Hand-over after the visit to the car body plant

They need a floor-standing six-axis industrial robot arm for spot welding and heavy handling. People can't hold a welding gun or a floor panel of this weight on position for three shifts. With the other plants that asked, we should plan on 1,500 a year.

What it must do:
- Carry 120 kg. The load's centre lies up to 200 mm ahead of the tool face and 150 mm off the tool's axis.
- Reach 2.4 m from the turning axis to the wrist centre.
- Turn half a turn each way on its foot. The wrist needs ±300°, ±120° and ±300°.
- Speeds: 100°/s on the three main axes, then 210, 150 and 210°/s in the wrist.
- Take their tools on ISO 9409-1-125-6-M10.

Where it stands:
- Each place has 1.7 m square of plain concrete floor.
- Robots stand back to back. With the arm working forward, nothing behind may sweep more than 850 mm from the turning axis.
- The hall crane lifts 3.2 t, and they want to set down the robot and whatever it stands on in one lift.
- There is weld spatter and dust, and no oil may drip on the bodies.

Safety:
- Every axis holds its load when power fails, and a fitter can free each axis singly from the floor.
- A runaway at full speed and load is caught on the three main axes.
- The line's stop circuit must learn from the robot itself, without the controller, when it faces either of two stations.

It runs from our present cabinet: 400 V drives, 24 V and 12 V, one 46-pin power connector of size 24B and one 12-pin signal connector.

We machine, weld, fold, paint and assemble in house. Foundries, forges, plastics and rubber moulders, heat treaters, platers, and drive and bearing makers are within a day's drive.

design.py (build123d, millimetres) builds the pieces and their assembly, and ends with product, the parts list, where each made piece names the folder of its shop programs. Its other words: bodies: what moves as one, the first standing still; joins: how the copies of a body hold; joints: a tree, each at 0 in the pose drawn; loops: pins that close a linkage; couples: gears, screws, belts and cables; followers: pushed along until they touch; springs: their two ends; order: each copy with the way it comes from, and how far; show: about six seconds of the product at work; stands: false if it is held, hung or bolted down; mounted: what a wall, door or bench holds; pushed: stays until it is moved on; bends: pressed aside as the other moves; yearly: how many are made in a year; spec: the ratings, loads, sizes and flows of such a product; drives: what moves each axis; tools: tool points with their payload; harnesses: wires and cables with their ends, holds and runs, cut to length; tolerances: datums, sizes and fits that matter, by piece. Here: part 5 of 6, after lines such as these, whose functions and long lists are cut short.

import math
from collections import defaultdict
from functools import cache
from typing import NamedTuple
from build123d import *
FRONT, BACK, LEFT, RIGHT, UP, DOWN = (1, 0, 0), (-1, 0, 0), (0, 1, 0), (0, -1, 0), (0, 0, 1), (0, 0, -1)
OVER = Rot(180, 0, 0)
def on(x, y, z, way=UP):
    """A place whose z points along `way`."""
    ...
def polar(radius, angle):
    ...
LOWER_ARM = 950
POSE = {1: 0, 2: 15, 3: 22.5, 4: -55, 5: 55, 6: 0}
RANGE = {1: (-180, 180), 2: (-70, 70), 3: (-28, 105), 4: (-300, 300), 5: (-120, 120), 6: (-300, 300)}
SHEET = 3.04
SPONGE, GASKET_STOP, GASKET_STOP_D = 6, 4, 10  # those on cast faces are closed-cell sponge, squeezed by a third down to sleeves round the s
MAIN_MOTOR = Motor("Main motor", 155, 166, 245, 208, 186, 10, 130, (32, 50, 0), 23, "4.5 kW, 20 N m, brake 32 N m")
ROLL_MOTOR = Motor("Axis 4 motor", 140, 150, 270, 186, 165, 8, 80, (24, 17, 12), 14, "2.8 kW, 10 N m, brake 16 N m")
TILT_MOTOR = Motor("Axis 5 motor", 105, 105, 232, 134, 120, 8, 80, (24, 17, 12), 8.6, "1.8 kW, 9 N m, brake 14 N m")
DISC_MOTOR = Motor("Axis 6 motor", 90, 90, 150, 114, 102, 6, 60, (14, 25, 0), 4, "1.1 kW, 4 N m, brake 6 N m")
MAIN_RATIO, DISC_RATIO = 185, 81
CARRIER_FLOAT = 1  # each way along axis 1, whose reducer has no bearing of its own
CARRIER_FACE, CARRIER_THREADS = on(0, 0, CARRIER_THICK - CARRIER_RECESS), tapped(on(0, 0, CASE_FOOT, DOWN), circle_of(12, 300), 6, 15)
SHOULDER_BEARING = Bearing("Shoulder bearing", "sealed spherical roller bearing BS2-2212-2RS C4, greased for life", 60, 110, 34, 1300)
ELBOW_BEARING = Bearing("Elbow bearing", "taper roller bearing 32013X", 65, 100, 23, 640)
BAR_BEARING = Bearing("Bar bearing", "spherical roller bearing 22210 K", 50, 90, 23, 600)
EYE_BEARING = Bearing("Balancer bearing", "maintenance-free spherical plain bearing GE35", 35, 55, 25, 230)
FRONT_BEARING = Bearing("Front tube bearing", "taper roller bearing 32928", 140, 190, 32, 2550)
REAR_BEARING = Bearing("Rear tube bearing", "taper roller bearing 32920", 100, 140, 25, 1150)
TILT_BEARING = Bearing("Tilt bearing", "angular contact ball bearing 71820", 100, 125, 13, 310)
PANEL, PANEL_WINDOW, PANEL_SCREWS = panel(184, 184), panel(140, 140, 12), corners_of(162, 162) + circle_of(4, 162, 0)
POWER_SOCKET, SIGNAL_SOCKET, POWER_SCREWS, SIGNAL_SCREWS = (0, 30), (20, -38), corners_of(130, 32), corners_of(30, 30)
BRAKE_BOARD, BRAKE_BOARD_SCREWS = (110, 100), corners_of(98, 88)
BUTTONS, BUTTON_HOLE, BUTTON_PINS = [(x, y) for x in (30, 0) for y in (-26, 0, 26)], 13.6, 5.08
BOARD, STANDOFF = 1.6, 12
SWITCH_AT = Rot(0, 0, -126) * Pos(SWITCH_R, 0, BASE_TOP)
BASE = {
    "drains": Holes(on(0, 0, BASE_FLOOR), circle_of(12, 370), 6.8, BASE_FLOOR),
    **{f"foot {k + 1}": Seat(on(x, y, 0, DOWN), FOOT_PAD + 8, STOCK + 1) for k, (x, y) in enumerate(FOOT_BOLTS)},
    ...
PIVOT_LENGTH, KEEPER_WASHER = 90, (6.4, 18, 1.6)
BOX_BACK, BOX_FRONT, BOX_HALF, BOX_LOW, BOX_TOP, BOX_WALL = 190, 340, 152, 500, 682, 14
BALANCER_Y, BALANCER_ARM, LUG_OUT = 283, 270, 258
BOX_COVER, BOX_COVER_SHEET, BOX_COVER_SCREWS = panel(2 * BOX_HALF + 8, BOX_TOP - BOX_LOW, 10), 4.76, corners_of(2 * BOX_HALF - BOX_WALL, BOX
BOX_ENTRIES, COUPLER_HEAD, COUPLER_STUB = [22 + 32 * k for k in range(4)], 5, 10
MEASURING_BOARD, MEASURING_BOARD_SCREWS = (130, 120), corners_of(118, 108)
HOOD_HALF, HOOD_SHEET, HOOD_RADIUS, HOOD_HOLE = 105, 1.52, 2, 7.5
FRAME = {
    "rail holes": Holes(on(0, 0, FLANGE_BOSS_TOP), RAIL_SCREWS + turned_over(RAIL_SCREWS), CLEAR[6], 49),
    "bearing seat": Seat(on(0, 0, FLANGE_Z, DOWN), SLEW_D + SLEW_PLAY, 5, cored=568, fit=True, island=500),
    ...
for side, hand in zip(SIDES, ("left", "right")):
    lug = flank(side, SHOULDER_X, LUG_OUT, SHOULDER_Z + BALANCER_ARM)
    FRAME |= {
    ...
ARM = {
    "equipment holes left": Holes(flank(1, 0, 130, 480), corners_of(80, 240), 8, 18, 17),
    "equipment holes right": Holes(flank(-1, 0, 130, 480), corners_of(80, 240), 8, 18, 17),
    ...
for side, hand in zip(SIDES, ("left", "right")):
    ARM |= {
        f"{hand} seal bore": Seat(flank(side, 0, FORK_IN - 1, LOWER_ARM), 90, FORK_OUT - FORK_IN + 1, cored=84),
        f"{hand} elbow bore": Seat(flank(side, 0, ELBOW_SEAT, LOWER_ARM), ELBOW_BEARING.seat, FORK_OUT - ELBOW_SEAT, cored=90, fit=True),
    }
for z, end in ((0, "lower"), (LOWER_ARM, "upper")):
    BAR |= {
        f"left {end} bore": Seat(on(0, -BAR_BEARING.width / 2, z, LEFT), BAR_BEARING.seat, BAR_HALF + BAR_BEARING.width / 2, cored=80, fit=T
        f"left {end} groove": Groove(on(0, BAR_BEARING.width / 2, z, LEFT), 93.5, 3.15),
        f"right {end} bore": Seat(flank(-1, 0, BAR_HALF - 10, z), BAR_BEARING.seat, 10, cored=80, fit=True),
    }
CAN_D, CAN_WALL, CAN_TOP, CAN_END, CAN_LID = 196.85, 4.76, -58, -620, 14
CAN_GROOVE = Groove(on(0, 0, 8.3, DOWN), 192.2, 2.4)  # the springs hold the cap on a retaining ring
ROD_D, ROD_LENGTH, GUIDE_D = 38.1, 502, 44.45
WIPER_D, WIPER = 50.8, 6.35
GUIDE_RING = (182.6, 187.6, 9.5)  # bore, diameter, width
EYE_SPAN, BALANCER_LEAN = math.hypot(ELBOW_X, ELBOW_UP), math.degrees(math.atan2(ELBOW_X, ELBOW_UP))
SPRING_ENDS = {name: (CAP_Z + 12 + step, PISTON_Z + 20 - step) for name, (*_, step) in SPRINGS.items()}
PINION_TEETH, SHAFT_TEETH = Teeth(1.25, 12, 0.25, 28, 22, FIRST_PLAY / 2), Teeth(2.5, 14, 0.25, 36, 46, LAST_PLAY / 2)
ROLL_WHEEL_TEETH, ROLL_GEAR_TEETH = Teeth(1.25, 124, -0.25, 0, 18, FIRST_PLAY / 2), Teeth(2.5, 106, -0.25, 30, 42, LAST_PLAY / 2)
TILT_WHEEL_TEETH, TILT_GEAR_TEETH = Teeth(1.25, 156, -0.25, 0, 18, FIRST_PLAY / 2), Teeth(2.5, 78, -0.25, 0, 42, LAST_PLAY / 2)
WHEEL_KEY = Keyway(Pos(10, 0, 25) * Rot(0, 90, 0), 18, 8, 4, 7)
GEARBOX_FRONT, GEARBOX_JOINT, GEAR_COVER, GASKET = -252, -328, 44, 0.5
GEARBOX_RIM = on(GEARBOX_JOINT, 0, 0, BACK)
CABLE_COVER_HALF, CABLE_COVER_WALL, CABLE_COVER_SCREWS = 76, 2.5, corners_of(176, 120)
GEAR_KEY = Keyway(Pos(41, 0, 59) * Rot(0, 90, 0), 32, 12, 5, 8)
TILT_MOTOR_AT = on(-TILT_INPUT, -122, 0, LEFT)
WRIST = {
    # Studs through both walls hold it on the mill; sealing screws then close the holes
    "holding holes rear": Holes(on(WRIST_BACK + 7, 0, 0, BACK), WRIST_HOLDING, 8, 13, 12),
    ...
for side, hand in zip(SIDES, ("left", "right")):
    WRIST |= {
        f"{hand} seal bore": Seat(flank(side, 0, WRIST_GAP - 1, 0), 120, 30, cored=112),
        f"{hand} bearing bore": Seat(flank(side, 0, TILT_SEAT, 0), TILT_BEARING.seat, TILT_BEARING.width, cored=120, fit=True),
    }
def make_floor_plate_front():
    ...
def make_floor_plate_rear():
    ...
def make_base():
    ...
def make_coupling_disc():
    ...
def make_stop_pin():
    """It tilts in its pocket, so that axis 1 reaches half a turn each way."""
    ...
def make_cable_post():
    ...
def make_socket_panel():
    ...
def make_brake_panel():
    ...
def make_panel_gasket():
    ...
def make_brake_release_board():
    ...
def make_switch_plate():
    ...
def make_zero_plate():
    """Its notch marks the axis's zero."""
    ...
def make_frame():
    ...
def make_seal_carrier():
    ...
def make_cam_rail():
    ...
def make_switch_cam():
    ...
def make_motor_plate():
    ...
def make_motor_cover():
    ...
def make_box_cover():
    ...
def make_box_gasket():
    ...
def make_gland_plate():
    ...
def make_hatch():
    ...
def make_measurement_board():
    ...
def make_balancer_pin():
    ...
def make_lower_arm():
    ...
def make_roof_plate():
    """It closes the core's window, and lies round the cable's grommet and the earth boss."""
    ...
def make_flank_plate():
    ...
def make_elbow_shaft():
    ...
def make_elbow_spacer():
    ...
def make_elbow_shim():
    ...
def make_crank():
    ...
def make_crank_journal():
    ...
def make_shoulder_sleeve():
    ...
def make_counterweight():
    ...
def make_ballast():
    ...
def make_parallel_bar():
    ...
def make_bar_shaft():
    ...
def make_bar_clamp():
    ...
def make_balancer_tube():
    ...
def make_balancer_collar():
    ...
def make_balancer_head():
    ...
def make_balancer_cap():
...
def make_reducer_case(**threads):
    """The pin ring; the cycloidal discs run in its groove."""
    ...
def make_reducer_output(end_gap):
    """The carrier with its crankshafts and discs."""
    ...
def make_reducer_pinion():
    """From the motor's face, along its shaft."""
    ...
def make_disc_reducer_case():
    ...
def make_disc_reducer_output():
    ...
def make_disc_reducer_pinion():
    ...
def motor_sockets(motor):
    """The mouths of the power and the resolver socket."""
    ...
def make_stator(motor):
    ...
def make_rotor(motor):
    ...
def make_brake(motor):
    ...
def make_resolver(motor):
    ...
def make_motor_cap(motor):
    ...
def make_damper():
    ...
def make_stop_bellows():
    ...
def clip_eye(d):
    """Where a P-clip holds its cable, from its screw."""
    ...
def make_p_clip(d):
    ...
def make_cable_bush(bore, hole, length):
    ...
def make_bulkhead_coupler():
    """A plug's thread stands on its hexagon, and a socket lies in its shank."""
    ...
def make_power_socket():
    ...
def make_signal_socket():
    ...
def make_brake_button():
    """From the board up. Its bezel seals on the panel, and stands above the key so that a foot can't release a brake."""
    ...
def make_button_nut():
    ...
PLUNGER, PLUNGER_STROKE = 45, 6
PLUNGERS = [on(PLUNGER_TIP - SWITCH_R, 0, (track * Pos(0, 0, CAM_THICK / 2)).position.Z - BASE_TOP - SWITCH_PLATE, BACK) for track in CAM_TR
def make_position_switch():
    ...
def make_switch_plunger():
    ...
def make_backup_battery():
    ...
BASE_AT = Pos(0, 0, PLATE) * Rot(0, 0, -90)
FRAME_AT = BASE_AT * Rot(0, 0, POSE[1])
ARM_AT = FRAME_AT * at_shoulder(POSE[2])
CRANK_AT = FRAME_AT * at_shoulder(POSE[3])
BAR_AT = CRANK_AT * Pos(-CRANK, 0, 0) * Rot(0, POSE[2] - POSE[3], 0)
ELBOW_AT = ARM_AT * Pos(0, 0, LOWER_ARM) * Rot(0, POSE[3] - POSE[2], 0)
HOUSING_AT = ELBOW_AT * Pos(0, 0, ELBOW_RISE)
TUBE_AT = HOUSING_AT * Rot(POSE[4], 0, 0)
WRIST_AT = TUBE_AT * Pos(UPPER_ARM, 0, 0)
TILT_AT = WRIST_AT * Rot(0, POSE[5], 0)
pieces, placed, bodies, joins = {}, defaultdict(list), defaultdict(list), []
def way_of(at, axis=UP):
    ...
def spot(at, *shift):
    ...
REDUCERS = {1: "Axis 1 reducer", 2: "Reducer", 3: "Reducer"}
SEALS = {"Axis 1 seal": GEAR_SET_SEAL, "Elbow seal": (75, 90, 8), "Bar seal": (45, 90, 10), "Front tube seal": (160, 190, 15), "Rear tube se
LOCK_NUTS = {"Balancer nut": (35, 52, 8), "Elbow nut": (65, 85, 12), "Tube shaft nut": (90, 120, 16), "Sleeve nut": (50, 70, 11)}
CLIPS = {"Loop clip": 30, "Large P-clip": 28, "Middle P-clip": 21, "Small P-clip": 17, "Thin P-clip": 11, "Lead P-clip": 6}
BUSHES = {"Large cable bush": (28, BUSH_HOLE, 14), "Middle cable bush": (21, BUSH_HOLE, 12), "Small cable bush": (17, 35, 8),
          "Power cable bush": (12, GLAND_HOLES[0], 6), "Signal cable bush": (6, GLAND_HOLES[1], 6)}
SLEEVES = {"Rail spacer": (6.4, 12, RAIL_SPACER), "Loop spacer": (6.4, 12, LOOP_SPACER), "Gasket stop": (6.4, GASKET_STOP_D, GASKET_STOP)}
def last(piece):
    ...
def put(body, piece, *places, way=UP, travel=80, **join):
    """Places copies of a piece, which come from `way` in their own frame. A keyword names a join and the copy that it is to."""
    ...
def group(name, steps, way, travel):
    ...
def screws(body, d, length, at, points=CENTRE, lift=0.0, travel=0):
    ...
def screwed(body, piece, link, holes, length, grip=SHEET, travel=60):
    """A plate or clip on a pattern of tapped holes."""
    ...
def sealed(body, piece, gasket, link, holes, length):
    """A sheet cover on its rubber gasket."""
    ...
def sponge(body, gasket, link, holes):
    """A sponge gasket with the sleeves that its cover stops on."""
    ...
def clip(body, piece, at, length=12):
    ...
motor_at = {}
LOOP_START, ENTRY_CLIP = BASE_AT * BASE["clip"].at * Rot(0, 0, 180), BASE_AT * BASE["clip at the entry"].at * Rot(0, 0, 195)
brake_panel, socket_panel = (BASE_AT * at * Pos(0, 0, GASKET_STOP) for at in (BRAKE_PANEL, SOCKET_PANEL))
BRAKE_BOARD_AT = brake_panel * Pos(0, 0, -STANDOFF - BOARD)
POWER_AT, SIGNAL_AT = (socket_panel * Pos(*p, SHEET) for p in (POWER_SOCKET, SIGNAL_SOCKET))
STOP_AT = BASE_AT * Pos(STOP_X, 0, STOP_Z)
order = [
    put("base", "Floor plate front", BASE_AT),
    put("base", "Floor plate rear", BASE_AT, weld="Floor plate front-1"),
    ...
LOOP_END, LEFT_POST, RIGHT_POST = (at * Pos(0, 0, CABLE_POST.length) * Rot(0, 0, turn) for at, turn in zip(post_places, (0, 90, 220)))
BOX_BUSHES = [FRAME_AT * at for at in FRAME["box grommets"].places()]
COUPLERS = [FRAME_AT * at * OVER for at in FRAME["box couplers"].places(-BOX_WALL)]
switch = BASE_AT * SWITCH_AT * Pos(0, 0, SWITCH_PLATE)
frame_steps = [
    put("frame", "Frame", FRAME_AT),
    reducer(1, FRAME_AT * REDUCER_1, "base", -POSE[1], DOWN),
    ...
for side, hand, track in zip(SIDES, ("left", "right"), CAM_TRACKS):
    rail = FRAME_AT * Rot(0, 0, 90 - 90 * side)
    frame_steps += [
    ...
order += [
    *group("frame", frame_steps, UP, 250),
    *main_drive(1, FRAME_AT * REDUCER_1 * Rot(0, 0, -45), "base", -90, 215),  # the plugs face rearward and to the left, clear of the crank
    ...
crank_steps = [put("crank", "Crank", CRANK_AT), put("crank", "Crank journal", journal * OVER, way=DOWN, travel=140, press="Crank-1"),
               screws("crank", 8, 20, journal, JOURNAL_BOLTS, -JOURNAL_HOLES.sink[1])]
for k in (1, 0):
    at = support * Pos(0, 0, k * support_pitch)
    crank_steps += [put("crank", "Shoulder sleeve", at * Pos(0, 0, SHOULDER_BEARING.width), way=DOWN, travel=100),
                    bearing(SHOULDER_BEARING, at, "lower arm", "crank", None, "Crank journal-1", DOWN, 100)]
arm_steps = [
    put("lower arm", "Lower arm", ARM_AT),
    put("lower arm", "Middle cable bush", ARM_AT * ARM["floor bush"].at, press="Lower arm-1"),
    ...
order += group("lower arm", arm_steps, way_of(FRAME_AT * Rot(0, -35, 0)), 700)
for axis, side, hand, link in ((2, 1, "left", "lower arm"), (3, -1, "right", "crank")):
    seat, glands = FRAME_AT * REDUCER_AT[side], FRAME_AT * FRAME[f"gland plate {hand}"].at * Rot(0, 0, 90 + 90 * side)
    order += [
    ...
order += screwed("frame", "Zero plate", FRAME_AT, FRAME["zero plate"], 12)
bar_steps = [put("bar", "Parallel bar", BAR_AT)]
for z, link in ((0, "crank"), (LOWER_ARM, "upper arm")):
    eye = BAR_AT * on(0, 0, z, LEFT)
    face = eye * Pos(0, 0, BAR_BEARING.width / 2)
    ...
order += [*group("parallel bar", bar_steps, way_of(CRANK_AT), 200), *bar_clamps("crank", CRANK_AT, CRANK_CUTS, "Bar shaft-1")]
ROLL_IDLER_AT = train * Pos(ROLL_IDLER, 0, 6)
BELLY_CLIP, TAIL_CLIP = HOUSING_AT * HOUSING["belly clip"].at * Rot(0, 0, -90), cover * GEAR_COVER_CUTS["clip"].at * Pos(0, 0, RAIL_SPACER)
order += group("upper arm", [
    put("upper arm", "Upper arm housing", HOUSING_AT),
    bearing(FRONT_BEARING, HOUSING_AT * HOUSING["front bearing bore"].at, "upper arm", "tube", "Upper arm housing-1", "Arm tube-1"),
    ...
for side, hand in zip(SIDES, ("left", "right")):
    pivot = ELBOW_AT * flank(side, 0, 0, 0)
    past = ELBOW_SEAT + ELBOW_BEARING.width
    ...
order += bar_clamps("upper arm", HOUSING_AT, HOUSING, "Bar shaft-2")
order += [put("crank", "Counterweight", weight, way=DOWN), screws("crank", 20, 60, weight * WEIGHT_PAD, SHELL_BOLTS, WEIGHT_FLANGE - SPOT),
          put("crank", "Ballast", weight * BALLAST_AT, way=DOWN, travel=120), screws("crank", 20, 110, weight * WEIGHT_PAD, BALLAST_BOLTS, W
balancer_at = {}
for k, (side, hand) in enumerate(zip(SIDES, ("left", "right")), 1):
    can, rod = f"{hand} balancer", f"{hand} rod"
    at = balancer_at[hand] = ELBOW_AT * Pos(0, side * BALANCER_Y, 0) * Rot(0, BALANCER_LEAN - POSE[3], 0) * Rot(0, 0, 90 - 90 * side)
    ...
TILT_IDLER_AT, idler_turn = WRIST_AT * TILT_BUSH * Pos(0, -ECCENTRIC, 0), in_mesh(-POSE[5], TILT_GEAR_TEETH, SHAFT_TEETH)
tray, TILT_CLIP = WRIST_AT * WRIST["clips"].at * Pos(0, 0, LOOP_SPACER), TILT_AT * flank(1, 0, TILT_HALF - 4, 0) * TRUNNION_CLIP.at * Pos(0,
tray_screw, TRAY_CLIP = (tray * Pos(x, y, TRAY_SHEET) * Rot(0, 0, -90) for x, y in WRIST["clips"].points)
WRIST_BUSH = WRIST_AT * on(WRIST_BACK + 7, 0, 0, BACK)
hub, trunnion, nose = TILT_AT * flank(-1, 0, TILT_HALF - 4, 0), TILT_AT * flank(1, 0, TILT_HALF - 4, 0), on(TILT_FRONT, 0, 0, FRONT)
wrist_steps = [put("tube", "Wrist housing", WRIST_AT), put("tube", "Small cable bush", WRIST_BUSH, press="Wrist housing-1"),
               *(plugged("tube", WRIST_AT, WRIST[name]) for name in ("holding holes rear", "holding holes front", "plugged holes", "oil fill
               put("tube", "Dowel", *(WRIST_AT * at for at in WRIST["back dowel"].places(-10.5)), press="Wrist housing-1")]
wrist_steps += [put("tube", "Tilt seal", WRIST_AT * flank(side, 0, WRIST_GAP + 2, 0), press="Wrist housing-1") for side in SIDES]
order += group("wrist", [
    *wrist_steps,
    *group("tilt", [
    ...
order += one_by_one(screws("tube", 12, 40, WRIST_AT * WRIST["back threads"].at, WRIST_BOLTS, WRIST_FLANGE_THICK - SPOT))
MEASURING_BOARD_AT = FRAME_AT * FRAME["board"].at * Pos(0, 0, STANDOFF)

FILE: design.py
battery_clip = FRAME_AT * FRAME["battery"].at * Rot(0, 0, -90)
BATTERY_AT = battery_clip * clip_eye(28) * on(0, 0, 0, RIGHT)
cable_cover = HOUSING_AT * GEARBOX_RIM * Pos(0, 0, GASKET + GEAR_COVER)
socket_steps = [put("base", "Socket panel", socket_panel)]
for name, at, points in (("Power socket", POWER_AT, POWER_SCREWS), ("Signal socket", SIGNAL_AT, SIGNAL_SCREWS)):
    socket_steps += [put("base", name, at), screws("base", 4, 16, at, points, 5), put("base", "Nut", *(at * Pos(x, y, -SHEET) * OVER for x, y in points))]

order += [
    put("frame", "Board standoff", *(FRAME_AT * at for at in FRAME["board"].places())),
    put("frame", "Measurement board", MEASURING_BOARD_AT, travel=150), screws("frame", 4, 8, MEASURING_BOARD_AT, MEASURING_BOARD_SCREWS, BOARD),
    *group("battery", [put("frame", "Large P-clip", battery_clip), put("frame", "Backup battery", BATTERY_AT, clamp=last("Large P-clip"))], way_of(battery_clip), 150),
    screws("frame", 6, 12, battery_clip, lift=2),
    *(step for name in ("socket panel", "brake panel") for step in sponge("base", "Panel gasket", BASE_AT, BASE[name])),
    *group("socket panel", socket_steps, way_of(socket_panel), 60), screws("base", 6, 20, socket_panel, PANEL_SCREWS, SHEET),
    *group("brake panel", [
        put("base", "Brake panel", brake_panel),
        put("base", "Brake button", *(BRAKE_BOARD_AT * Pos(x, y, BOARD) for x, y in BUTTONS), solder="Brake release board-1"),
        put("base", "Button nut", *(brake_panel * Pos(x, y) * OVER for x, y in BUTTONS)),
        put("base", "Board standoff", *(BRAKE_BOARD_AT * Pos(x, y, BOARD) for x, y in BRAKE_BOARD_SCREWS), way=DOWN), screws("base", 4, 8, brake_panel, BRAKE_BOARD_SCREWS, SHEET),
        put("base", "Brake release board", BRAKE_BOARD_AT, way=DOWN),
        put("base", "Nut", *(BRAKE_BOARD_AT * Pos(x, y, 0) * OVER for x, y in BRAKE_BOARD_SCREWS))], way_of(brake_panel), 60),
    screws("base", 6, 20, brake_panel, PANEL_SCREWS, SHEET),
    put("frame", "Motor cover", FRAME_AT, way=BACK, travel=480),
    *(screws("frame", 6, 12, FRAME_AT * FRAME[name].at, FRAME[name].points, HOOD_SHEET) for name in ("hood front", "hood rear")),
    *sponge("frame", "Box gasket", FRAME_AT, FRAME["box cover"]),
    *screwed("frame", "Box cover", FRAME_AT * Pos(GASKET_STOP, 0, 0), FRAME["box cover"], 20, BOX_COVER_SHEET),
    *screwed("frame", "Hatch", FRAME_AT, FRAME["hatch"], 16),
    put("upper arm", "Cable cover", cable_cover), put("upper arm", "Washer", *(cable_cover * Pos(x, y, CABLE_COVER_WALL) for x, y in CABLE_COVER_SCREWS)),
    screws("upper arm", 6, 16, cable_cover, CABLE_COVER_SCREWS, CABLE_COVER_WALL + 1.6),
    put("tube", "Loop spacer", *(WRIST_AT * at for at in WRIST["clips"].places())), put("tube", "Loop tray", tray, travel=40),
    *clip("tube", "Thin P-clip", TRAY_CLIP, 35), screws("tube", 6, 35, tray_screw),
    *sealed("tube", "Wrist side cover", "Side gasket", WRIST_AT, WRIST["left cover threads"], 12),
]

# ---------------------------------------------------------------- joints and drives


def hinge(name, parent, child, at, axis=UP, **more):
    return {"name": name, "type": "hinge", "on": parent, "moves": child, "at": spot(at), "axis": way_of(at, axis), **more}


def main_axis(number, parent, child, at, axis, **more):
    return hinge(f"axis {number}", parent, child, at, axis, range=[end - POSE[number] for end in RANGE[number]], **more)


across = way_of(FRAME_AT, LEFT)
# The controller limits the angle between the arms, so each of axes 2 and 3 has its whole range with the other at the middle of that range.
joints = [
    main_axis(1, "base", "frame", FRAME_AT, UP),
    main_axis(2, "frame", "lower arm", ARM_AT, LEFT, after={"axis 3": -POSE[3]}),
    main_axis(3, "frame", "crank", CRANK_AT, LEFT, after={"axis 2": sum(RANGE[3]) / 2 - POSE[2]}),
    hinge("elbow", "lower arm", "upper arm", ELBOW_AT, LEFT),
    hinge("bar pivot", "crank", "bar", BAR_AT, LEFT),
    main_axis(4, "upper arm", "tube", TUBE_AT, FRONT),
    main_axis(5, "tube", "tilt", WRIST_AT, LEFT),
    main_axis(6, "tilt", "disc", TILT_AT * nose, UP),
    hinge("stop pin", "base", "stop pin", STOP_AT, FRONT, range=[-14.5, 14.5]),
    *({**hinge(f"plunger {k}", "base", f"plunger {k}", switch * at, DOWN), "type": "slide", "range": [0, PLUNGER_STROKE]} for k, at in enumerate(PLUNGERS, 1)),
    hinge("idler 4", "upper arm", "idler 4", ROLL_IDLER_AT),
    hinge("idler 5", "tube", "idler 5", TILT_IDLER_AT),
    *(hinge(f"rotor {axis}", body, f"rotor {axis}", motor_at[axis]) for axis, body in enumerate(("frame", "frame", "frame", "upper arm", "tube", "tilt"), 1)),
]
loops = [{"between": ["bar", "upper arm"], "at": spot(BAR_AT, 0, 0, LOWER_ARM), "axis": across}]
springs = []
for k, (hand, at) in enumerate(balancer_at.items(), 1):
    can, rod = f"{hand} balancer", f"{hand} rod"
    joints += [hinge(f"{hand} rod pivot", "frame", rod, at * Pos(0, 0, -EYE_SPAN), LEFT),
               {**hinge(f"{hand} stroke", rod, can, at * Pos(0, 0, CAN_END)), "type": "slide", "range": [LOWER_ARM - BALANCER_ARM - EYE_SPAN - 4, 896 - EYE_SPAN]}]
    loops.append({"between": [can, "upper arm"], "at": spot(at), "axis": across})
    springs += [{"copy": f"{name}-{k}", "from": [can, spot(at, 0, 0, low)], "to": [rod, spot(at, 0, 0, high)]} for name, (low, high) in SPRING_ENDS.items()]
couples = [
    *({"follows": f"rotor {k}", "drive": f"axis {k}", "ratio": way * MAIN_RATIO, "between": [f"{REDUCERS[k]} pinion-{copy}", f"{REDUCERS[k]} output-{copy}"], "unit": True}
      for k, copy, way in ((1, 1, -1), (2, 1, 1), (3, 2, -1))),
    {"follows": "rotor 6", "drive": "axis 6", "ratio": -DISC_RATIO, "between": ["Disc reducer pinion-1", "Disc reducer output-1"], "unit": True},
]
for k, (axis, gear, wheel) in enumerate(((4, ROLL_GEAR_TEETH, ROLL_WHEEL_TEETH), (5, TILT_GEAR_TEETH, TILT_WHEEL_TEETH)), 1):
    couples += [{"follows": f"idler {axis}", "drive": f"axis {axis}", "ratio": gear.count / SHAFT_TEETH.count, "between": [f"Intermediate shaft-{k}", f"Axis {axis} gear-1"]},
                {"follows": f"rotor {axis}", "drive": f"idler {axis}", "ratio": wheel.count / PINION_TEETH.count, "between": [f"Motor pinion-{k}", f"Axis {axis} wheel-1"]}]
MOTORS = {1: (MAIN_MOTOR, 1), 2: (MAIN_MOTOR, 2), 3: (MAIN_MOTOR, 3), 4: (ROLL_MOTOR, 1), 5: (TILT_MOTOR, 1), 6: (DISC_MOTOR, 1)}
# With any load up to 120 kg, the springs and the counterweight leave axis 2 at most 1200 N m to hold, and axis 3 at most 1650.
RATINGS = {1: (3000, 7000, 100), 2: (3000, 7000, 100), 3: (3000, 7000, 100), 4: (750, 1500, 210), 5: (620, 1400, 150), 6: (260, 600, 210)}  # rated and peak N m, degrees a second
drives = [{"joint": f"axis {axis}", "by": [f"{motor.name} stator-{k}", f"{motor.name} rotor-{k}"], **dict(zip(("rated", "peak", "speed"), RATINGS[axis])), "brake": True} for axis, (motor, k) in MOTORS.items()]

# ---------------------------------------------------------------- wiring
# The drives, the stop circuit, the supplies and their fuses are in the cabinet; the cables end at the base's two sockets.
#   Motors 1 to 3   400 V inverters, 9 A (22 A peak)   power socket, lower cable, 4 x 2.5 each
#   Motors 4 and 5  400 V inverters, 6 and 4 A (15 A peak)   power socket, lower and upper cable, 4 x 1 each
#   Motor 6         400 V inverter, 3 A   the same way in 4 x 0.5; from the wrist's plug to the motor's, a lead of fine 600 V wires in a copper braid
#   Brakes          24 V, 3.6 A in all, switched by the stop circuit   power socket, brake release board, two wires each
#   Brake buttons   24 V, unswitched   power socket, brake release board
#   Measuring       12 V, 0.25 A, and RS-422   signal socket, lower cable, measurement board; 7.2 V battery when the cabinet is off
#   Resolvers       2 V, 8 kHz from the measurement board, with each motor's PTC thermistor   one screened lead of four pairs each
#   Position switch 24 V, two channels of the stop circuit, one contact of each for each station   signal socket, lower cable
#   Earth           the power socket's leading contact; 2.5 mm2 wires of their own to screws in the base, the frame and the lower arm; a core to every motor (and so to its link)
# Power and signals never share a plug. Every motor cable is screened; the screens go round the metal shells of the plugs, and end in the power socket's clamps.
# The drain wire of each signal cable has a pin of its own, which the measurement board bonds to the frame.
# The harnesses are made and tested on the bench. The lower cable is clipped into the open base, and to the frame while that hangs above it;
# the upper cable is drawn through the open arm tube, and through the wrist's grommet while the wrist hangs before it.

MOTOR_AMPS = {1: 9, 2: 9, 3: 9, 4: 6, 5: 4, 6: 3}
BRAKE_AMPS = {1: 0.8, 2: 0.8, 3: 0.8, 4: 0.5, 5: 0.4, 6: 0.3}
BRAKE_SUPPLY_NETS = ["+24V", "RELEASE", "GND"]
LINK_NETS = ["+12V", "GND", "RX+", "RX-", "TX+", "TX-", "SCREEN"]
SWITCH_NETS = [f"{line}_{channel}" for channel in "AB" for line in ("CHAIN", "ZONE1", "ZONE2")]
COLOURS = ("white", "brown", "green", "yellow", "grey", "pink", "blue", "red")
M23_PINS, M12_PINS, BRAKE_PINS = (1, 2, 6, 3), (1, 2, 3, 6), (4, 5)  # U, V, W and the leading earth contact of the 5 + PE power plugs
LOWER, UPPER = (1, 2, 3), (4, 5, 6)


def resolver_nets(axis):
    return ["EXC+", "EXC-", f"SIN{axis}+", f"SIN{axis}-", f"COS{axis}+", f"COS{axis}-", f"PTC{axis}", "GND", "SCREEN"]


def end(copy, by, at, **more):
    return {"on": copy, "by": by, "at": spot(at), "out": way_of(at), "row": way_of(at, FRONT), **more}


def motor_end(axis, socket, **more):
    """A motor's power (0) or resolver (1) plug."""
    motor, k = MOTORS[axis]
    kinds = ("M23 6", "M12 12") if axis in LOWER else ("M12 power 6", "M12 12")
    return end(f"{motor.name} cap-{k}", kinds[socket], motor_at[axis] * motor_sockets(motor)[socket], **more)


def earth_end(k, at, out, **more):
    return {"on": f"Earth screw-{k}", "by": "ring M6", "at": spot(at), "out": way_of(at, out), "row": way_of(at), **more}


def coupler_end(axis, inside):
    """The plug on one side of the box's back wall."""
    k = UPPER.index(axis)
    mouth = on(0, 0, -BOX_WALL, DOWN) if inside else on(0, 0, COUPLER_HEAD + COUPLER_STUB)
    return end(f"Bulkhead coupler-{k + 1}", "M12 power 6", COUPLERS[k] * mouth, keyed=KEYED, after="@battery")


def board_end(board, ref, **more):
    return {"board": f"{board} board-1", "ref": ref, **more}


def hold(at, **more):
    """The clip or bush that stands at `at`."""
    piece, k = next((name, k) for name in (*CLIPS, *BUSHES) for k, place in enumerate(placed[name], 1) if place.position == at.position)
    eye, along = (at * clip_eye(CLIPS[piece]), LEFT) if piece in CLIPS else (at * Pos(0, 0, 2 - BUSHES[piece][2] / 2), UP)
    return {"by": f"{piece}-{k}", "at": spot(eye), "along": way_of(at, along), **more}


def via(link, *points):
    return [spot(link, *point) for point in points]


def covered(cover, *way):
    return {"via": list(way), "cover": cover}


def phases(axis):
    return zip((f"U{axis}", f"V{axis}", f"W{axis}", "PE"), ("black", "brown", "grey", "green-yellow"), [MOTOR_AMPS[axis]] * 3 + [0])


def socket_pins(axis):
    return range(4 * axis - 3, 4 * axis + 1)


def motor_cable(axis, start, first, finish, last):
    return {"kind": f"4x{2.5 if axis in LOWER else 0.5 if axis == 6 else 1} screened robot cable", "from": start, "to": finish,
            "cores": [[net, str(a), str(b), colour, amps] for a, b, (net, colour, amps) in zip(first, last, phases(axis))]}


def signal_cores(nets):
    return enumerate(((net, "bare" if net == "SCREEN" else COLOURS[k]) for k, net in enumerate(nets)), 1)


def signal_cable(nets, start, finish, pins=range(1, 10)):
    """The drain wire counts as a core."""
    return {"kind": f"{len(nets)}x0.14 {'screened ' * ('SCREEN' in nets)}robot cable", "from": start, "to": finish,
            "cores": [[net, str(pins[k - 1]), str(k), colour, 0.25] for k, (net, colour) in signal_cores(nets)]}


def brake_wires(axis, start, finish, pins=BRAKE_PINS, wire="0.5 mm2 flex"):
    return [[net, f"{start}.{a}", f"{finish}.{b}", f"{wire} {colour}", BRAKE_AMPS[axis]] for net, a, b, colour in zip((f"BRAKE{axis}", "GND"), pins, BRAKE_PINS, ("red", "blue"))]


def bow(side, x):
    """The slack of a cable between a gland plate and its motor."""
    return via(FRAME_AT, (x, side * 380, 615), (x, side * 490, 670))


# In a spiral wrap that takes the wear, the bundle swings out over the base's floor and comes back round the pedestal; the slanting bend between rolls along as axis 1 turns
ROLLING_LOOP = via(BASE_AT, *((*polar(r, angle), z) for r, angle, z in (
    (250, 232, 42), (270, 258, 42), (300, 290, 38), (310, 322, 42), (295, 347, 80), (255, 352, 135), (215, 335, 185), (200, 305, 200), (195, 270, 202), (195, 238, 202))))
POWER_BUSHES, ARM_BUSHES, (DECK_BUSH, *_, LEFT_BUSH, RIGHT_BUSH) = placed["Power cable bush"], placed["Middle cable bush"], placed["Signal cable bush"]
WRIST_PLUGS = {name: (kind, WRIST_AT * TILT_MOTOR_AT * on(-5, y, TILT_MOTOR.length + 10, BACK)) for name, kind, y in (("p6", "M12 power 6", 12), ("s6", "M12 12", -12))}
KEYED, EARTH_WIRE, FINE_WIRE = "coding pin and axis label", "2.5 mm2 flex green-yellow", "0.5 mm2 flex 600 V"

lower_cable = {
    "name": "Lower cable", "after": "Earth screw-1",
    "ends": {
        "power": end("Power socket-1", "lead", POWER_AT * on(0, 0, -18, DOWN), pitch=3.6),
        "signal": end("Signal socket-1", "solder", SIGNAL_AT * on(0, 0, -14, DOWN), pitch=1.7),
        "switch": end("Position switch-1", "M12 8", BASE_AT * SWITCH_AT * on(-15, -45, 42, RIGHT), after="@position switch"),
        "supply": board_end("Brake release", "J1"), "brakes": board_end("Brake release", "J2"), "link": board_end("Measurement", "J1", after="@battery"),
        "m1": motor_end(1, 0, exit=DOWN, after="@motor 1"), "m2": motor_end(2, 0, after="@battery"), "m3": motor_end(3, 0, after="@battery"),
        **{f"a{axis}": coupler_end(axis, False) for axis in UPPER}, "earth": earth_end(2, FRAME_AT * FRAME["floor earth"].at, FRONT, after="@motor 1"),
    },
    "holds": {"entry": hold(ENTRY_CLIP), "deck": hold(DECK_BUSH, after="Signal cable bush-1"), "fixed": hold(LOOP_START), "turning": hold(LOOP_END, after="@frame"),
              "floor": hold(FRAME_AT * FRAME["floor bush"].at, after="@frame"), "post": hold(LEFT_POST, after="Large P-clip-2"),
              "left": hold(POWER_BUSHES[0], after="Power cable bush-1"), "right": hold(POWER_BUSHES[1], after="Power cable bush-2"), "box": hold(BOX_BUSHES[2], after="@battery")},
    "runs": [
        covered("ties", "power", 365, "entry"), ["signal", 345, "entry"],
        covered("sleeve", "supply", 600, *via(BASE_AT, (-440, -30, 60), (-430, 120, 45), (-320, 160, 45)), "entry"),
        covered("sleeve", "brakes", 640, *via(BASE_AT, (-400, -100, 80), (-385, 130, 75), (-300, 150, 60)), "entry"),
        ["switch", 70, "deck", 790, *via(BASE_AT, (-340, -210, 70), (-350, 0, 35), (-340, 125, 35), (-290, 130, 40)), "entry"],
        covered("sleeve", "entry", 130, "fixed"), covered("spiral", "fixed", 1320, *ROLLING_LOOP, "turning"),
        covered("sleeve", "turning", 230, "floor", 365, *via(FRAME_AT, (-185, 50, 470), (-110, 135, 515)), "post"),
        covered("sleeve", "floor", 270, "m1"), ["floor", 135, "earth"],
        covered("orange sleeve", "post", 295, "left", 380, *bow(1, 204), "m2"),
        covered("orange sleeve", "post", 570, *via(FRAME_AT, (95, 125, 535), (112, 0, 545), (155, -140, 600)), "right", 380, *bow(-1, 172), "m3"),
        *(covered("sleeve", "post", 255 - 20 * axis, f"a{axis}") for axis in UPPER),
        ["post", 225, "box", 260, *via(FRAME_AT, (290, 60, 585), (300, -10, 555)), "link"],
    ],
    "cables": [
        *(motor_cable(axis, "power", socket_pins(axis), f"m{axis}", M23_PINS) for axis in LOWER),
        *(motor_cable(axis, "power", socket_pins(axis), f"a{axis}", M12_PINS) for axis in UPPER),
        signal_cable(LINK_NETS, "signal", "link", (1, 2, 3, 4, 5, 6, 13)),
        signal_cable(SWITCH_NETS, "signal", "switch", range(7, 13)),
    ],
    "wires": [
        *([net, f"power.{25 + k}", f"supply.{1 + k}", f"1 mm2 {colour}", 3.6] for k, (net, colour) in enumerate(zip(BRAKE_SUPPLY_NETS, ("red", "orange", "blue")))),
        ["PE", "power.28", "earth.1", EARTH_WIRE],
        *(wire for axis in MOTORS for wire in brake_wires(axis, "brakes", f"{'m' if axis in LOWER else 'a'}{axis}", (2 * axis - 1, 2 * axis))),
    ],
}
earth_lead = {
    "name": "Earth lead", "after": "Earth screw-1",
    "ends": {"terminal": end("Power socket-1", "ferrule", POWER_AT * on(50, 12, -18, DOWN)), "earth": earth_end(1, BASE_AT * BASE["earth"].at, LEFT)},
    "runs": [["terminal", 450, "earth"]], "wires": [["PE", "terminal.1", "earth.1", "2.5 mm2 green-yellow"]],
}


def resolver_lead(axis, held_at, outside, length, points, entry, inside, **plug):
    """From a main motor, through a grommet in the box's back, to the measurement board."""
    return {"name": f"Resolver lead {axis}", "after": "@battery",
            "ends": {"motor": motor_end(axis, 1, **plug), "board": board_end("Measurement", f"J{axis + 1}", keyed=KEYED)}, "holds": {"hold": hold(held_at), "box": hold(BOX_BUSHES[entry])},
            "runs": [outside, ["hold", length, *via(FRAME_AT, *points), "box", inside, "board"]], "cables": [signal_cable(resolver_nets(axis), "board", "motor")]}


upper_cable = {
    "name": "Upper cable", "after": "Balancer nut-4",
    "ends": {
        **{f"a{axis}": coupler_end(axis, True) for axis in UPPER}, "bond": earth_end(3, FRAME_AT * FRAME["box earth"].at, LEFT),
        **{f"b{axis}": board_end("Measurement", f"J{axis + 1}", keyed=KEYED, after="@battery") for axis in UPPER},
        "earth": earth_end(4, ARM_AT * ARM["earth"].at, LEFT), "m4": motor_end(4, 0), "r4": motor_end(4, 1),
        "m5": motor_end(5, 0, after="@wrist"), "r5": motor_end(5, 1, after="@wrist"),
        **{name: end("Axis 5 motor cap-1", kind, at, mates=f"Axis 6 lead.{name}", keyed=KEYED, after="@wrist") for name, (kind, at) in WRIST_PLUGS.items()},
    },
    "holds": {"box": hold(ARM_BUSHES[0]), "shoulder": hold(ARM_BUSHES[1]), "elbow": hold(ARM_BUSHES[2]), "belly": hold(BELLY_CLIP), "tail": hold(TAIL_CLIP), "wrist": hold(WRIST_BUSH, after="@wrist")},
    "runs": [
        *(covered("sleeve", f"a{axis}", 115 + 15 * axis, "box") for axis in UPPER), ["bond", 170, "box"],
        *([f"b{axis}", 340 - 20 * axis, *via(FRAME_AT, (300, -70, 486 + 20 * axis), (290, 0, 610)), "box"] for axis in UPPER),
        covered("sleeve", "box", 470, "shoulder", 645, "elbow", 335, "belly", 325, *via(HOUSING_AT, (-260, 0, -175), (-345, 0, -175), (-382, 0, -152)), "tail",
                1375, *via(HOUSING_AT, (-375, 0, -30), (-300, 0, 0), (0, 0, 0), (450, 0, -20)), "wrist"),
        *(covered("orange sleeve", "belly", 665, *via(HOUSING_AT, (-200, -45, -152), (-205, -95, -155), (-150, -150, -130), (60, -175 + y, -125), (150, -200 + y, -85)), plug)
          for plug, y in (("m4", -8), ("r4", 8))),
        ["elbow", 90, "earth"], covered("sleeve", "wrist", 155, "m5"), ["wrist", 160, "r5"],
        covered("sleeve", "wrist", 240, *via(WRIST_AT, (-375, 55, -30), (-335, 112, -25)), "p6"), ["wrist", 240, *via(WRIST_AT, (-375, 55, 30), (-335, 112, 25)), "s6"],
    ],
    "cables": [*(motor_cable(axis, f"a{axis}", M12_PINS, plug, M12_PINS) for axis, plug in zip(UPPER, ("m4", "m5", "p6"))),
               *(signal_cable(resolver_nets(axis), f"b{axis}", plug) for axis, plug in zip(UPPER, ("r4", "r5", "s6")))],
    "wires": [["PE", "bond.1", "earth.1", EARTH_WIRE], *(wire for axis, plug in zip(UPPER, ("m4", "m5", "p6")) for wire in brake_wires(axis, f"a{axis}", plug))],
}
# The plugs of motor 6 are pushed onto its flush sockets through the hollow trunnion, once the motor is in. From the trunnion's clip the lead
# lies round axis 5, and its bight rolls to and fro on the tray, so that it bends and doesn't twist
TILT_LOOP = via(WRIST_AT, *((x, 138, z) for x, z in ((35, -48), (60, 0), (40, 46), (-20, 63), (-160, 64), (-220, 0), (-170, -58))))
tilt_lead = {
    "name": "Axis 6 lead", "after": "@wrist",
    "ends": {**{name: end("Axis 5 motor cap-1", kind, at * OVER, mates=f"Upper cable.{name}", keyed=KEYED) for name, (kind, at) in WRIST_PLUGS.items()},
             "m6": motor_end(6, 0, keyed=KEYED), "r6": motor_end(6, 1, keyed=KEYED)},
    "holds": {"tray": hold(TRAY_CLIP, after="Thin P-clip-2"), "trunnion": hold(TILT_CLIP)},
    "runs": [
        covered("grey braid", "p6", 150, *via(WRIST_AT, (-115, 120, -18), (-86, 130, -42)), "tray"), ["s6", 190, *via(WRIST_AT, (-110, 120, 10), (-74, 128, -28)), "tray"],
        covered("grey braid", "trunnion", 590, *TILT_LOOP, "tray"),
        covered("grey braid", "m6", 90, *via(TILT_AT, (-6, 124, -18), (6, 135, -44)), "trunnion"), ["r6", 148, *via(TILT_AT, (-14, 112, 0), (-20, 128, -30), (6, 136, -52)), "trunnion"],
    ],
    "cables": [signal_cable(resolver_nets(6), "s6", "r6")],
    "wires": [*([net, f"p6.{pin}", f"m6.{pin}", f"{FINE_WIRE} {colour}", amps] for pin, (net, colour, amps) in zip(M12_PINS, phases(6))), *brake_wires(6, "p6", "m6", wire=FINE_WIRE)],
}
harnesses = [
    lower_cable,
    earth_lead,
    resolver_lead(1, RIGHT_POST, ["motor", 220, *via(FRAME_AT, (-145, 0, 535)), "hold"], 480, [(-20, -150, 510), (95, -80, 545), (125, 10, 586)], 1, 175, exit=way_of(motor_at[1], FRONT), row=UP),
    resolver_lead(2, LEFT_BUSH, covered("orange sleeve", "hold", 385, *bow(1, 172), "motor"), 225, [(150, 190, 610), (145, 130, 590)], 3, 235),
    resolver_lead(3, RIGHT_BUSH, covered("orange sleeve", "hold", 385, *bow(-1, 204), "motor"), 370, [(185, -170, 590), (160, -95, 560), (140, -25, 570)], 0, 150),
    upper_cable,
    tilt_lead,
    {"name": "Battery lead", "after": "@battery", "ends": {"cells": end("Backup battery-1", "lead", BATTERY_AT * Pos(0, 0, 45)), "board": board_end("Measurement", "J8")},
     "runs": [["cells", 120, "board"]], "wires": [["BATTERY", "cells.1", "board.1", "AWG24 red", 0.1], ["GND", "cells.2", "board.2", "AWG24 black", 0.1]]},
]


def copies(name, piece):
    return [at * piece for at in placed[name]]


if __name__ == "__main__":
    assembly = Compound(children=[
        *copies("Base", make_base()),  # Base
        *copies("Frame", make_frame()),  # Frame
        *copies("Lower arm", make_lower_arm()),  # Lower arm
        *copies("Crank", make_crank()),  # Crank
        *copies("Parallel bar", make_parallel_bar()),  # Parallel bar
        *copies("Upper arm housing", make_upper_arm_housing()),  # Upper arm housing
        *copies("Arm tube", make_arm_tube()),  # Arm tube
        *copies("Wrist housing", make_wrist_housing()),  # Wrist housing
        *copies("Tilt housing", make_tilt_housing()),  # Tilt housing
        *copies("Counterweight", make_counterweight()),  # Counterweight
        *copies("Motor plate", make_motor_plate()),  # Motor plate
        *copies("Balancer head", make_balancer_head()),  # Balancer head
        *copies("Gearbox cover", make_gearbox_cover()),  # Gearbox cover
        *copies("Wrist cover", make_wrist_cover()),  # Wrist cover
        *copies("Floor plate front", make_floor_plate_front()),  # Floor plate front
        *copies("Floor plate rear", make_floor_plate_rear()),  # Floor plate rear
        *copies("Socket panel", make_socket_panel()),  # Socket panel
        *copies("Brake panel", make_brake_panel()),  # Brake panel
        *copies("Zero plate", make_zero_plate()),  # Zero plate
        *copies("Motor cover", make_motor_cover()),  # Motor cover
        *copies("Box cover", make_box_cover()),  # Box cover
        *copies("Gland plate", make_gland_plate()),  # Gland plate
        *copies("Hatch", make_hatch()),  # Hatch
        *copies("Wrist side cover", make_wrist_side_cover()),  # Wrist side cover
        *copies("Tilt cover", make_tilt_cover()),  # Tilt cover
        *copies("Bar clamp", make_bar_clamp()),  # Bar clamp
        *copies("Rod eye", make_rod_eye()),  # Rod eye
        *copies("Balancer tube", make_balancer_tube()),  # Balancer tube
        *copies("Balancer collar", make_balancer_collar()),  # Balancer collar
        *copies("Balancer cap", make_balancer_cap()),  # Balancer cap
        *copies("Ballast", make_ballast()),  # Ballast
        *copies("Seal carrier", make_seal_carrier()),  # Seal carrier
        *copies("Flank plate", make_flank_plate()),  # Flank plate
        *copies("Switch plate", make_switch_plate()),  # Switch plate
        *copies("Switch cam", make_switch_cam()),  # Switch cam
        *copies("Cable post", make_cable_post()),  # Cable post
        *copies("Loop tray", make_loop_tray()),  # Loop tray
        *copies("Coupling disc", make_coupling_disc()),  # Coupling disc
        *copies("Piston", make_piston()),  # Piston
        *copies("Elbow spacer", make_elbow_spacer()),  # Elbow spacer
        *copies("Elbow shim", make_elbow_shim()),  # Elbow shim
        *copies("Shoulder sleeve", make_shoulder_sleeve()),  # Shoulder sleeve
        *copies("Trunnion", make_trunnion()),  # Trunnion
        *copies("Tube shim", make_tube_shim()),  # Tube shim
        *copies("Eccentric bush", make_eccentric_bush()),  # Eccentric bush
        *copies("Piston rod", make_piston_rod()),  # Piston rod
        *copies("Crank journal", make_crank_journal()),  # Crank journal

        *copies("Tube shaft", make_tube_shaft()),  # Tube shaft
        *copies("Tool disc", make_tool_disc()),  # Tool disc
        *copies("Gear trunnion", make_gear_trunnion()),  # Gear trunnion
        *copies("Seal ring", make_seal_ring()),  # Seal ring
        *copies("Elbow shaft", make_elbow_shaft()),  # Elbow shaft
        *copies("Balancer pin", make_balancer_pin()),  # Balancer pin
        *copies("Bar shaft", make_bar_shaft()),  # Bar shaft
        *copies("Stop pin", make_stop_pin()),  # Stop pin
        *copies("Motor pinion", make_motor_pinion()),  # Motor pinion
        *copies("Intermediate shaft", make_intermediate_shaft()),  # Intermediate shaft
        *copies("Axis 4 wheel", make_axis_4_wheel()),  # Axis 4 wheel
        *copies("Axis 4 gear", make_axis_4_gear()),  # Axis 4 gear
        *copies("Axis 5 wheel", make_axis_5_wheel()),  # Axis 5 wheel
        *copies("Axis 5 gear", make_axis_5_gear()),  # Axis 5 gear
        *copies("Tilt shim", make_tilt_shim()),  # Tilt shim
        *copies("Cam rail", make_cam_rail()),  # Cam rail
        *copies("Outer spring", make_outer_spring()),  # Outer spring
        *copies("Inner spring", make_inner_spring()),  # Inner spring
        *copies("Cable cover", make_cable_cover()),  # Cable cover
        *copies("Roof plate", make_roof_plate()),  # Roof plate
        *copies("Gearbox gasket", make_gearbox_gasket()),  # Gearbox gasket
        *copies("Wrist gasket", make_wrist_gasket()),  # Wrist gasket
        *copies("Panel gasket", make_panel_gasket()),  # Panel gasket
        *copies("Box gasket", make_box_gasket()),  # Box gasket
        *copies("Side gasket", make_side_gasket()),  # Side gasket
        *copies("Tilt gasket", make_tilt_gasket()),  # Tilt gasket
        *copies("Measurement board", make_measurement_board()),  # Measurement board
        *copies("Brake release board", make_brake_release_board()),  # Brake release board
        *copies("Main motor stator", make_stator(MAIN_MOTOR)),  # Main motor stator
        *copies("Main motor rotor", make_rotor(MAIN_MOTOR)),  # Main motor rotor
        *copies("Main motor brake", make_brake(MAIN_MOTOR)),  # Main motor brake
        *copies("Main motor resolver", make_resolver(MAIN_MOTOR)),  # Main motor resolver
        *copies("Main motor cap", make_motor_cap(MAIN_MOTOR)),  # Main motor cap
        *copies("Axis 4 motor stator", make_stator(ROLL_MOTOR)),  # Axis 4 motor stator
        *copies("Axis 4 motor rotor", make_rotor(ROLL_MOTOR)),  # Axis 4 motor rotor
        *copies("Axis 4 motor brake", make_brake(ROLL_MOTOR)),  # Axis 4 motor brake
        *copies("Axis 4 motor resolver", make_resolver(ROLL_MOTOR)),  # Axis 4 motor resolver
        *copies("Axis 4 motor cap", make_motor_cap(ROLL_MOTOR)),  # Axis 4 motor cap
        *copies("Axis 5 motor stator", make_stator(TILT_MOTOR)),  # Axis 5 motor stator
        *copies("Axis 5 motor rotor", make_rotor(TILT_MOTOR)),  # Axis 5 motor rotor
        *copies("Axis 5 motor brake", make_brake(TILT_MOTOR)),  # Axis 5 motor brake
        *copies("Axis 5 motor resolver", make_resolver(TILT_MOTOR)),  # Axis 5 motor resolver
        *copies("Axis 5 motor cap", make_motor_cap(TILT_MOTOR)),  # Axis 5 motor cap
        *copies("Axis 6 motor stator", make_stator(DISC_MOTOR)),  # Axis 6 motor stator
        *copies("Axis 6 motor rotor", make_rotor(DISC_MOTOR)),  # Axis 6 motor rotor
        *copies("Axis 6 motor brake", make_brake(DISC_MOTOR)),  # Axis 6 motor brake
        *copies("Axis 6 motor resolver", make_resolver(DISC_MOTOR)),  # Axis 6 motor resolver
        *copies("Axis 6 motor cap", make_motor_cap(DISC_MOTOR)),  # Axis 6 motor cap
        *copies("Axis 1 reducer case", make_reducer_case(carrier=CARRIER_THREADS)),  # Axis 1 reducer case
        *copies("Axis 1 reducer output", make_reducer_output(CARRIER_FLOAT)),  # Axis 1 reducer output
        *copies("Axis 1 reducer pinion", make_reducer_pinion()),  # Axis 1 reducer pinion
        *copies("Reducer case", make_reducer_case()),  # Reducer case
        *copies("Reducer output", make_reducer_output(0.1)),  # Reducer output
        *copies("Reducer pinion", make_reducer_pinion()),  # Reducer pinion
        *copies("Disc reducer case", make_disc_reducer_case()),  # Disc reducer case
        *copies("Disc reducer output", make_disc_reducer_output()),  # Disc reducer output
        *copies("Disc reducer pinion", make_disc_reducer_pinion()),  # Disc reducer pinion
        *copies("Slewing inner ring", make_slewing_inner_ring()),  # Slewing inner ring
        *copies("Slewing outer ring", make_slewing_outer_ring()),  # Slewing outer ring
        *copies("Shoulder bearing inner ring", make_inner_ring(SHOULDER_BEARING)),  # Shoulder bearing inner ring
        *copies("Shoulder bearing outer ring", make_outer_ring(SHOULDER_BEARING)),  # Shoulder bearing outer ring
        *copies("Elbow bearing inner ring", make_inner_ring(ELBOW_BEARING)),  # Elbow bearing inner ring
        *copies("Elbow bearing outer ring", make_outer_ring(ELBOW_BEARING)),  # Elbow bearing outer ring
        *copies("Bar bearing inner ring", make_inner_ring(BAR_BEARING)),  # Bar bearing inner ring
        *copies("Bar bearing outer ring", make_outer_ring(BAR_BEARING)),  # Bar bearing outer ring
        *copies("Balancer bearing inner ring", make_inner_ring(EYE_BEARING)),  # Balancer bearing inner ring
        *copies("Balancer bearing outer ring", make_outer_ring(EYE_BEARING)),  # Balancer bearing outer ring
        *copies("Front tube bearing inner ring", make_inner_ring(FRONT_BEARING)),  # Front tube bearing inner ring
        *copies("Front tube bearing outer ring", make_outer_ring(FRONT_BEARING)),  # Front tube bearing outer ring
        *copies("Rear tube bearing inner ring", make_inner_ring(REAR_BEARING)),  # Rear tube bearing inner ring
        *copies("Rear tube bearing outer ring", make_outer_ring(REAR_BEARING)),  # Rear tube bearing outer ring
        *copies("Gear bearing inner ring", make_gear_bearing_inner_ring()),  # Gear bearing inner ring
        *copies("Gear bearing outer ring", make_gear_bearing_outer_ring()),  # Gear bearing outer ring
        *copies("Tilt bearing inner ring", make_inner_ring(TILT_BEARING)),  # Tilt bearing inner ring
        *copies("Tilt bearing outer ring", make_outer_ring(TILT_BEARING)),  # Tilt bearing outer ring
        *copies("Axis 1 seal", make_shaft_seal(*SEALS["Axis 1 seal"])),  # Axis 1 seal
        *copies("Elbow seal", make_shaft_seal(*SEALS["Elbow seal"])),  # Elbow seal
        *copies("Bar seal", make_shaft_seal(*SEALS["Bar seal"])),  # Bar seal
        *copies("Front tube seal", make_shaft_seal(*SEALS["Front tube seal"])),  # Front tube seal
        *copies("Rear tube seal", make_shaft_seal(*SEALS["Rear tube seal"])),  # Rear tube seal
        *copies("Tilt seal", make_shaft_seal(*SEALS["Tilt seal"])),  # Tilt seal
        *copies("Balancer nut", make_lock_nut(*LOCK_NUTS["Balancer nut"])),  # Balancer nut
        *copies("Elbow nut", make_lock_nut(*LOCK_NUTS["Elbow nut"])),  # Elbow nut
        *copies("Tube shaft nut", make_lock_nut(*LOCK_NUTS["Tube shaft nut"])),  # Tube shaft nut
        *copies("Sleeve nut", make_lock_nut(*LOCK_NUTS["Sleeve nut"])),  # Sleeve nut
        *copies("Loop clip", make_p_clip(CLIPS["Loop clip"])),  # Loop clip
        *copies("Large P-clip", make_p_clip(CLIPS["Large P-clip"])),  # Large P-clip
        *copies("Middle P-clip", make_p_clip(CLIPS["Middle P-clip"])),  # Middle P-clip
        *copies("Small P-clip", make_p_clip(CLIPS["Small P-clip"])),  # Small P-clip
        *copies("Thin P-clip", make_p_clip(CLIPS["Thin P-clip"])),  # Thin P-clip
        *copies("Lead P-clip", make_p_clip(CLIPS["Lead P-clip"])),  # Lead P-clip
        *copies("Large cable bush", make_cable_bush(*BUSHES["Large cable bush"])),  # Large cable bush
        *copies("Middle cable bush", make_cable_bush(*BUSHES["Middle cable bush"])),  # Middle cable bush
        *copies("Small cable bush", make_cable_bush(*BUSHES["Small cable bush"])),  # Small cable bush
        *copies("Power cable bush", make_cable_bush(*BUSHES["Power cable bush"])),  # Power cable bush
        *copies("Signal cable bush", make_cable_bush(*BUSHES["Signal cable bush"])),  # Signal cable bush
        *copies("Foot bolt", make_foot_bolt()),  # Foot bolt
        *copies("Sealing screw", make_cap_screw(8, 10)),  # Sealing screw
        *copies("Foot washer", make_ring(31, 56, 4)),  # Foot washer
        *copies("Keeper washer", make_ring(*KEEPER_WASHER)),  # Keeper washer
        *copies("Floor anchor", make_floor_anchor()),  # Floor anchor
        *copies("Eye bolt", make_eye_bolt()),  # Eye bolt
        *copies("Adapter sleeve", make_adapter_sleeve()),  # Adapter sleeve
        *copies("Bar snap ring", make_circlip(93.5, 80, 3)),  # Bar snap ring
        *copies("Balancer circlip", make_circlip(58, 50, 2)),  # Balancer circlip
        *copies("Balancer washer", make_ring(35.1, 45, 2.5)),  # Balancer washer
        *copies("Grease shield", make_grease_shield()),  # Grease shield
        *copies("Guide bush", make_ring(ROD_D + 0.08, GUIDE_D + 0.06, 31.75)),  # Guide bush
        *copies("Guide ring", make_circlip(GUIDE_RING[1], GUIDE_RING[0], GUIDE_RING[2])),  # Guide ring
        *copies("Rod wiper", make_shaft_seal(ROD_D, WIPER_D, WIPER)),  # Rod wiper
        *copies("Can retaining ring", make_circlip(CAN_GROOVE.d, 178, 2.3)),  # Can retaining ring
        *copies("Grease nipple", make_grease_nipple()),  # Grease nipple
        *copies("Wheel key", make_key(WHEEL_KEY)),  # Wheel key
        *copies("Gear key", make_key(GEAR_KEY)),  # Gear key
        *copies("Rail spacer", make_ring(*SLEEVES["Rail spacer"])),  # Rail spacer
        *copies("Loop spacer", make_ring(*SLEEVES["Loop spacer"])),  # Loop spacer
        *copies("Gasket stop", make_ring(*SLEEVES["Gasket stop"])),  # Gasket stop
        *copies("Damper", make_damper()),  # Damper
        *copies("Stop bellows", make_stop_bellows()),  # Stop bellows
        *copies("Board standoff", make_board_standoff()),  # Board standoff
        *copies("Power socket", make_power_socket()),  # Power socket
        *copies("Signal socket", make_signal_socket()),  # Signal socket
        *copies("Bulkhead coupler", make_bulkhead_coupler()),  # Bulkhead coupler
        *copies("Brake button", make_brake_button()),  # Brake button
        *copies("Button nut", make_button_nut()),  # Button nut
        *copies("Position switch", make_position_switch()),  # Position switch
        *copies("Switch plunger", make_switch_plunger()),  # Switch plunger
        *copies("Backup battery", make_backup_battery()),  # Backup battery
        *copies("Dowel", make_dowel(6, 20)),  # Dowel
        *copies("Stop pivot", make_stop_pivot()),  # Stop pivot
        *copies("Foot dowel", make_dowel(16, 50)),  # Foot dowel
        *copies("Set screw", make_stud(8, 20)),  # Set screw
        *copies("Earth screw", make_cap_screw(6, 12)),  # Earth screw
        *copies("Rod stud", make_stud(20, 55)),  # Rod stud
        *copies("Post stud", make_stud(10, 30)),  # Post stud
        *copies("Washer", make_ring(6.4, 12, 1.6)),  # Washer
        *copies("Nut", make_nut()),  # Nut
        *copies("Screw M4x8", make_cap_screw(4, 8)),  # Screw M4x8
        *copies("Screw M4x10", make_cap_screw(4, 10)),  # Screw M4x10
        *copies("Screw M4x16", make_cap_screw(4, 16)),  # Screw M4x16
        *copies("Screw M6x12", make_cap_screw(6, 12)),  # Screw M6x12
        *copies("Screw M6x16", make_cap_screw(6, 16)),  # Screw M6x16
        *copies("Screw M6x20", make_cap_screw(6, 20)),  # Screw M6x20
        *copies("Screw M6x25", make_cap_screw(6, 25)),  # Screw M6x25
        *copies("Screw M6x30", make_cap_screw(6, 30)),  # Screw M6x30
        *copies("Screw M6x35", make_cap_screw(6, 35)),  # Screw M6x35
        *copies("Screw M6x70", make_cap_screw(6, 70)),  # Screw M6x70
        *copies("Screw M8x16", make_cap_screw(8, 16)),  # Screw M8x16
        *copies("Screw M8x20", make_cap_screw(8, 20)),  # Screw M8x20
        *copies("Screw M8x25", make_cap_screw(8, 25)),  # Screw M8x25
        *copies("Screw M8x30", make_cap_screw(8, 30)),  # Screw M8x30
        *copies("Screw M8x40", make_cap_screw(8, 40)),  # Screw M8x40
        *copies("Screw M10x30", make_cap_screw(10, 30)),  # Screw M10x30

        *copies("Screw M10x40", make_cap_screw(10, 40)),  # Screw M10x40
        *copies("Screw M10x60", make_cap_screw(10, 60)),  # Screw M10x60
        *copies("Screw M12x40", make_cap_screw(12, 40)),  # Screw M12x40
        *copies("Screw M12x50", make_cap_screw(12, 50)),  # Screw M12x50
        *copies("Screw M12x60", make_cap_screw(12, 60)),  # Screw M12x60
        *copies("Screw M16x45", make_cap_screw(16, 45)),  # Screw M16x45
        *copies("Screw M16x100", make_cap_screw(16, 100)),  # Screw M16x100
        *copies("Screw M20x60", make_cap_screw(20, 60)),  # Screw M20x60
        *copies("Screw M20x110", make_cap_screw(20, 110)),  # Screw M20x110
    ])


def move(seconds, *angles):
    return {"move": {f"axis {k}": angle - POSE[k] for k, angle in enumerate(angles, 1)}, "seconds": seconds}


def fit(at, d, z, size, **more):
    """The band of a round face, `z` along the axis of `at`."""
    return {"at": spot(at, 0, 0, z), "d": d, "size": size, **more}


def seat_fit(seat, size, **more):
    return fit(seat.at, seat.boss or seat.d, min(seat.height / 2, 10), size, **more)


def dowel_fits(holes, position=0.04):
    """They are reamed in one setting with the bush's seat, and hold the cover's seat in line with the housing's."""
    return [fit(at, holes.d, -5, "H7", position=position) for at in holes.places()]
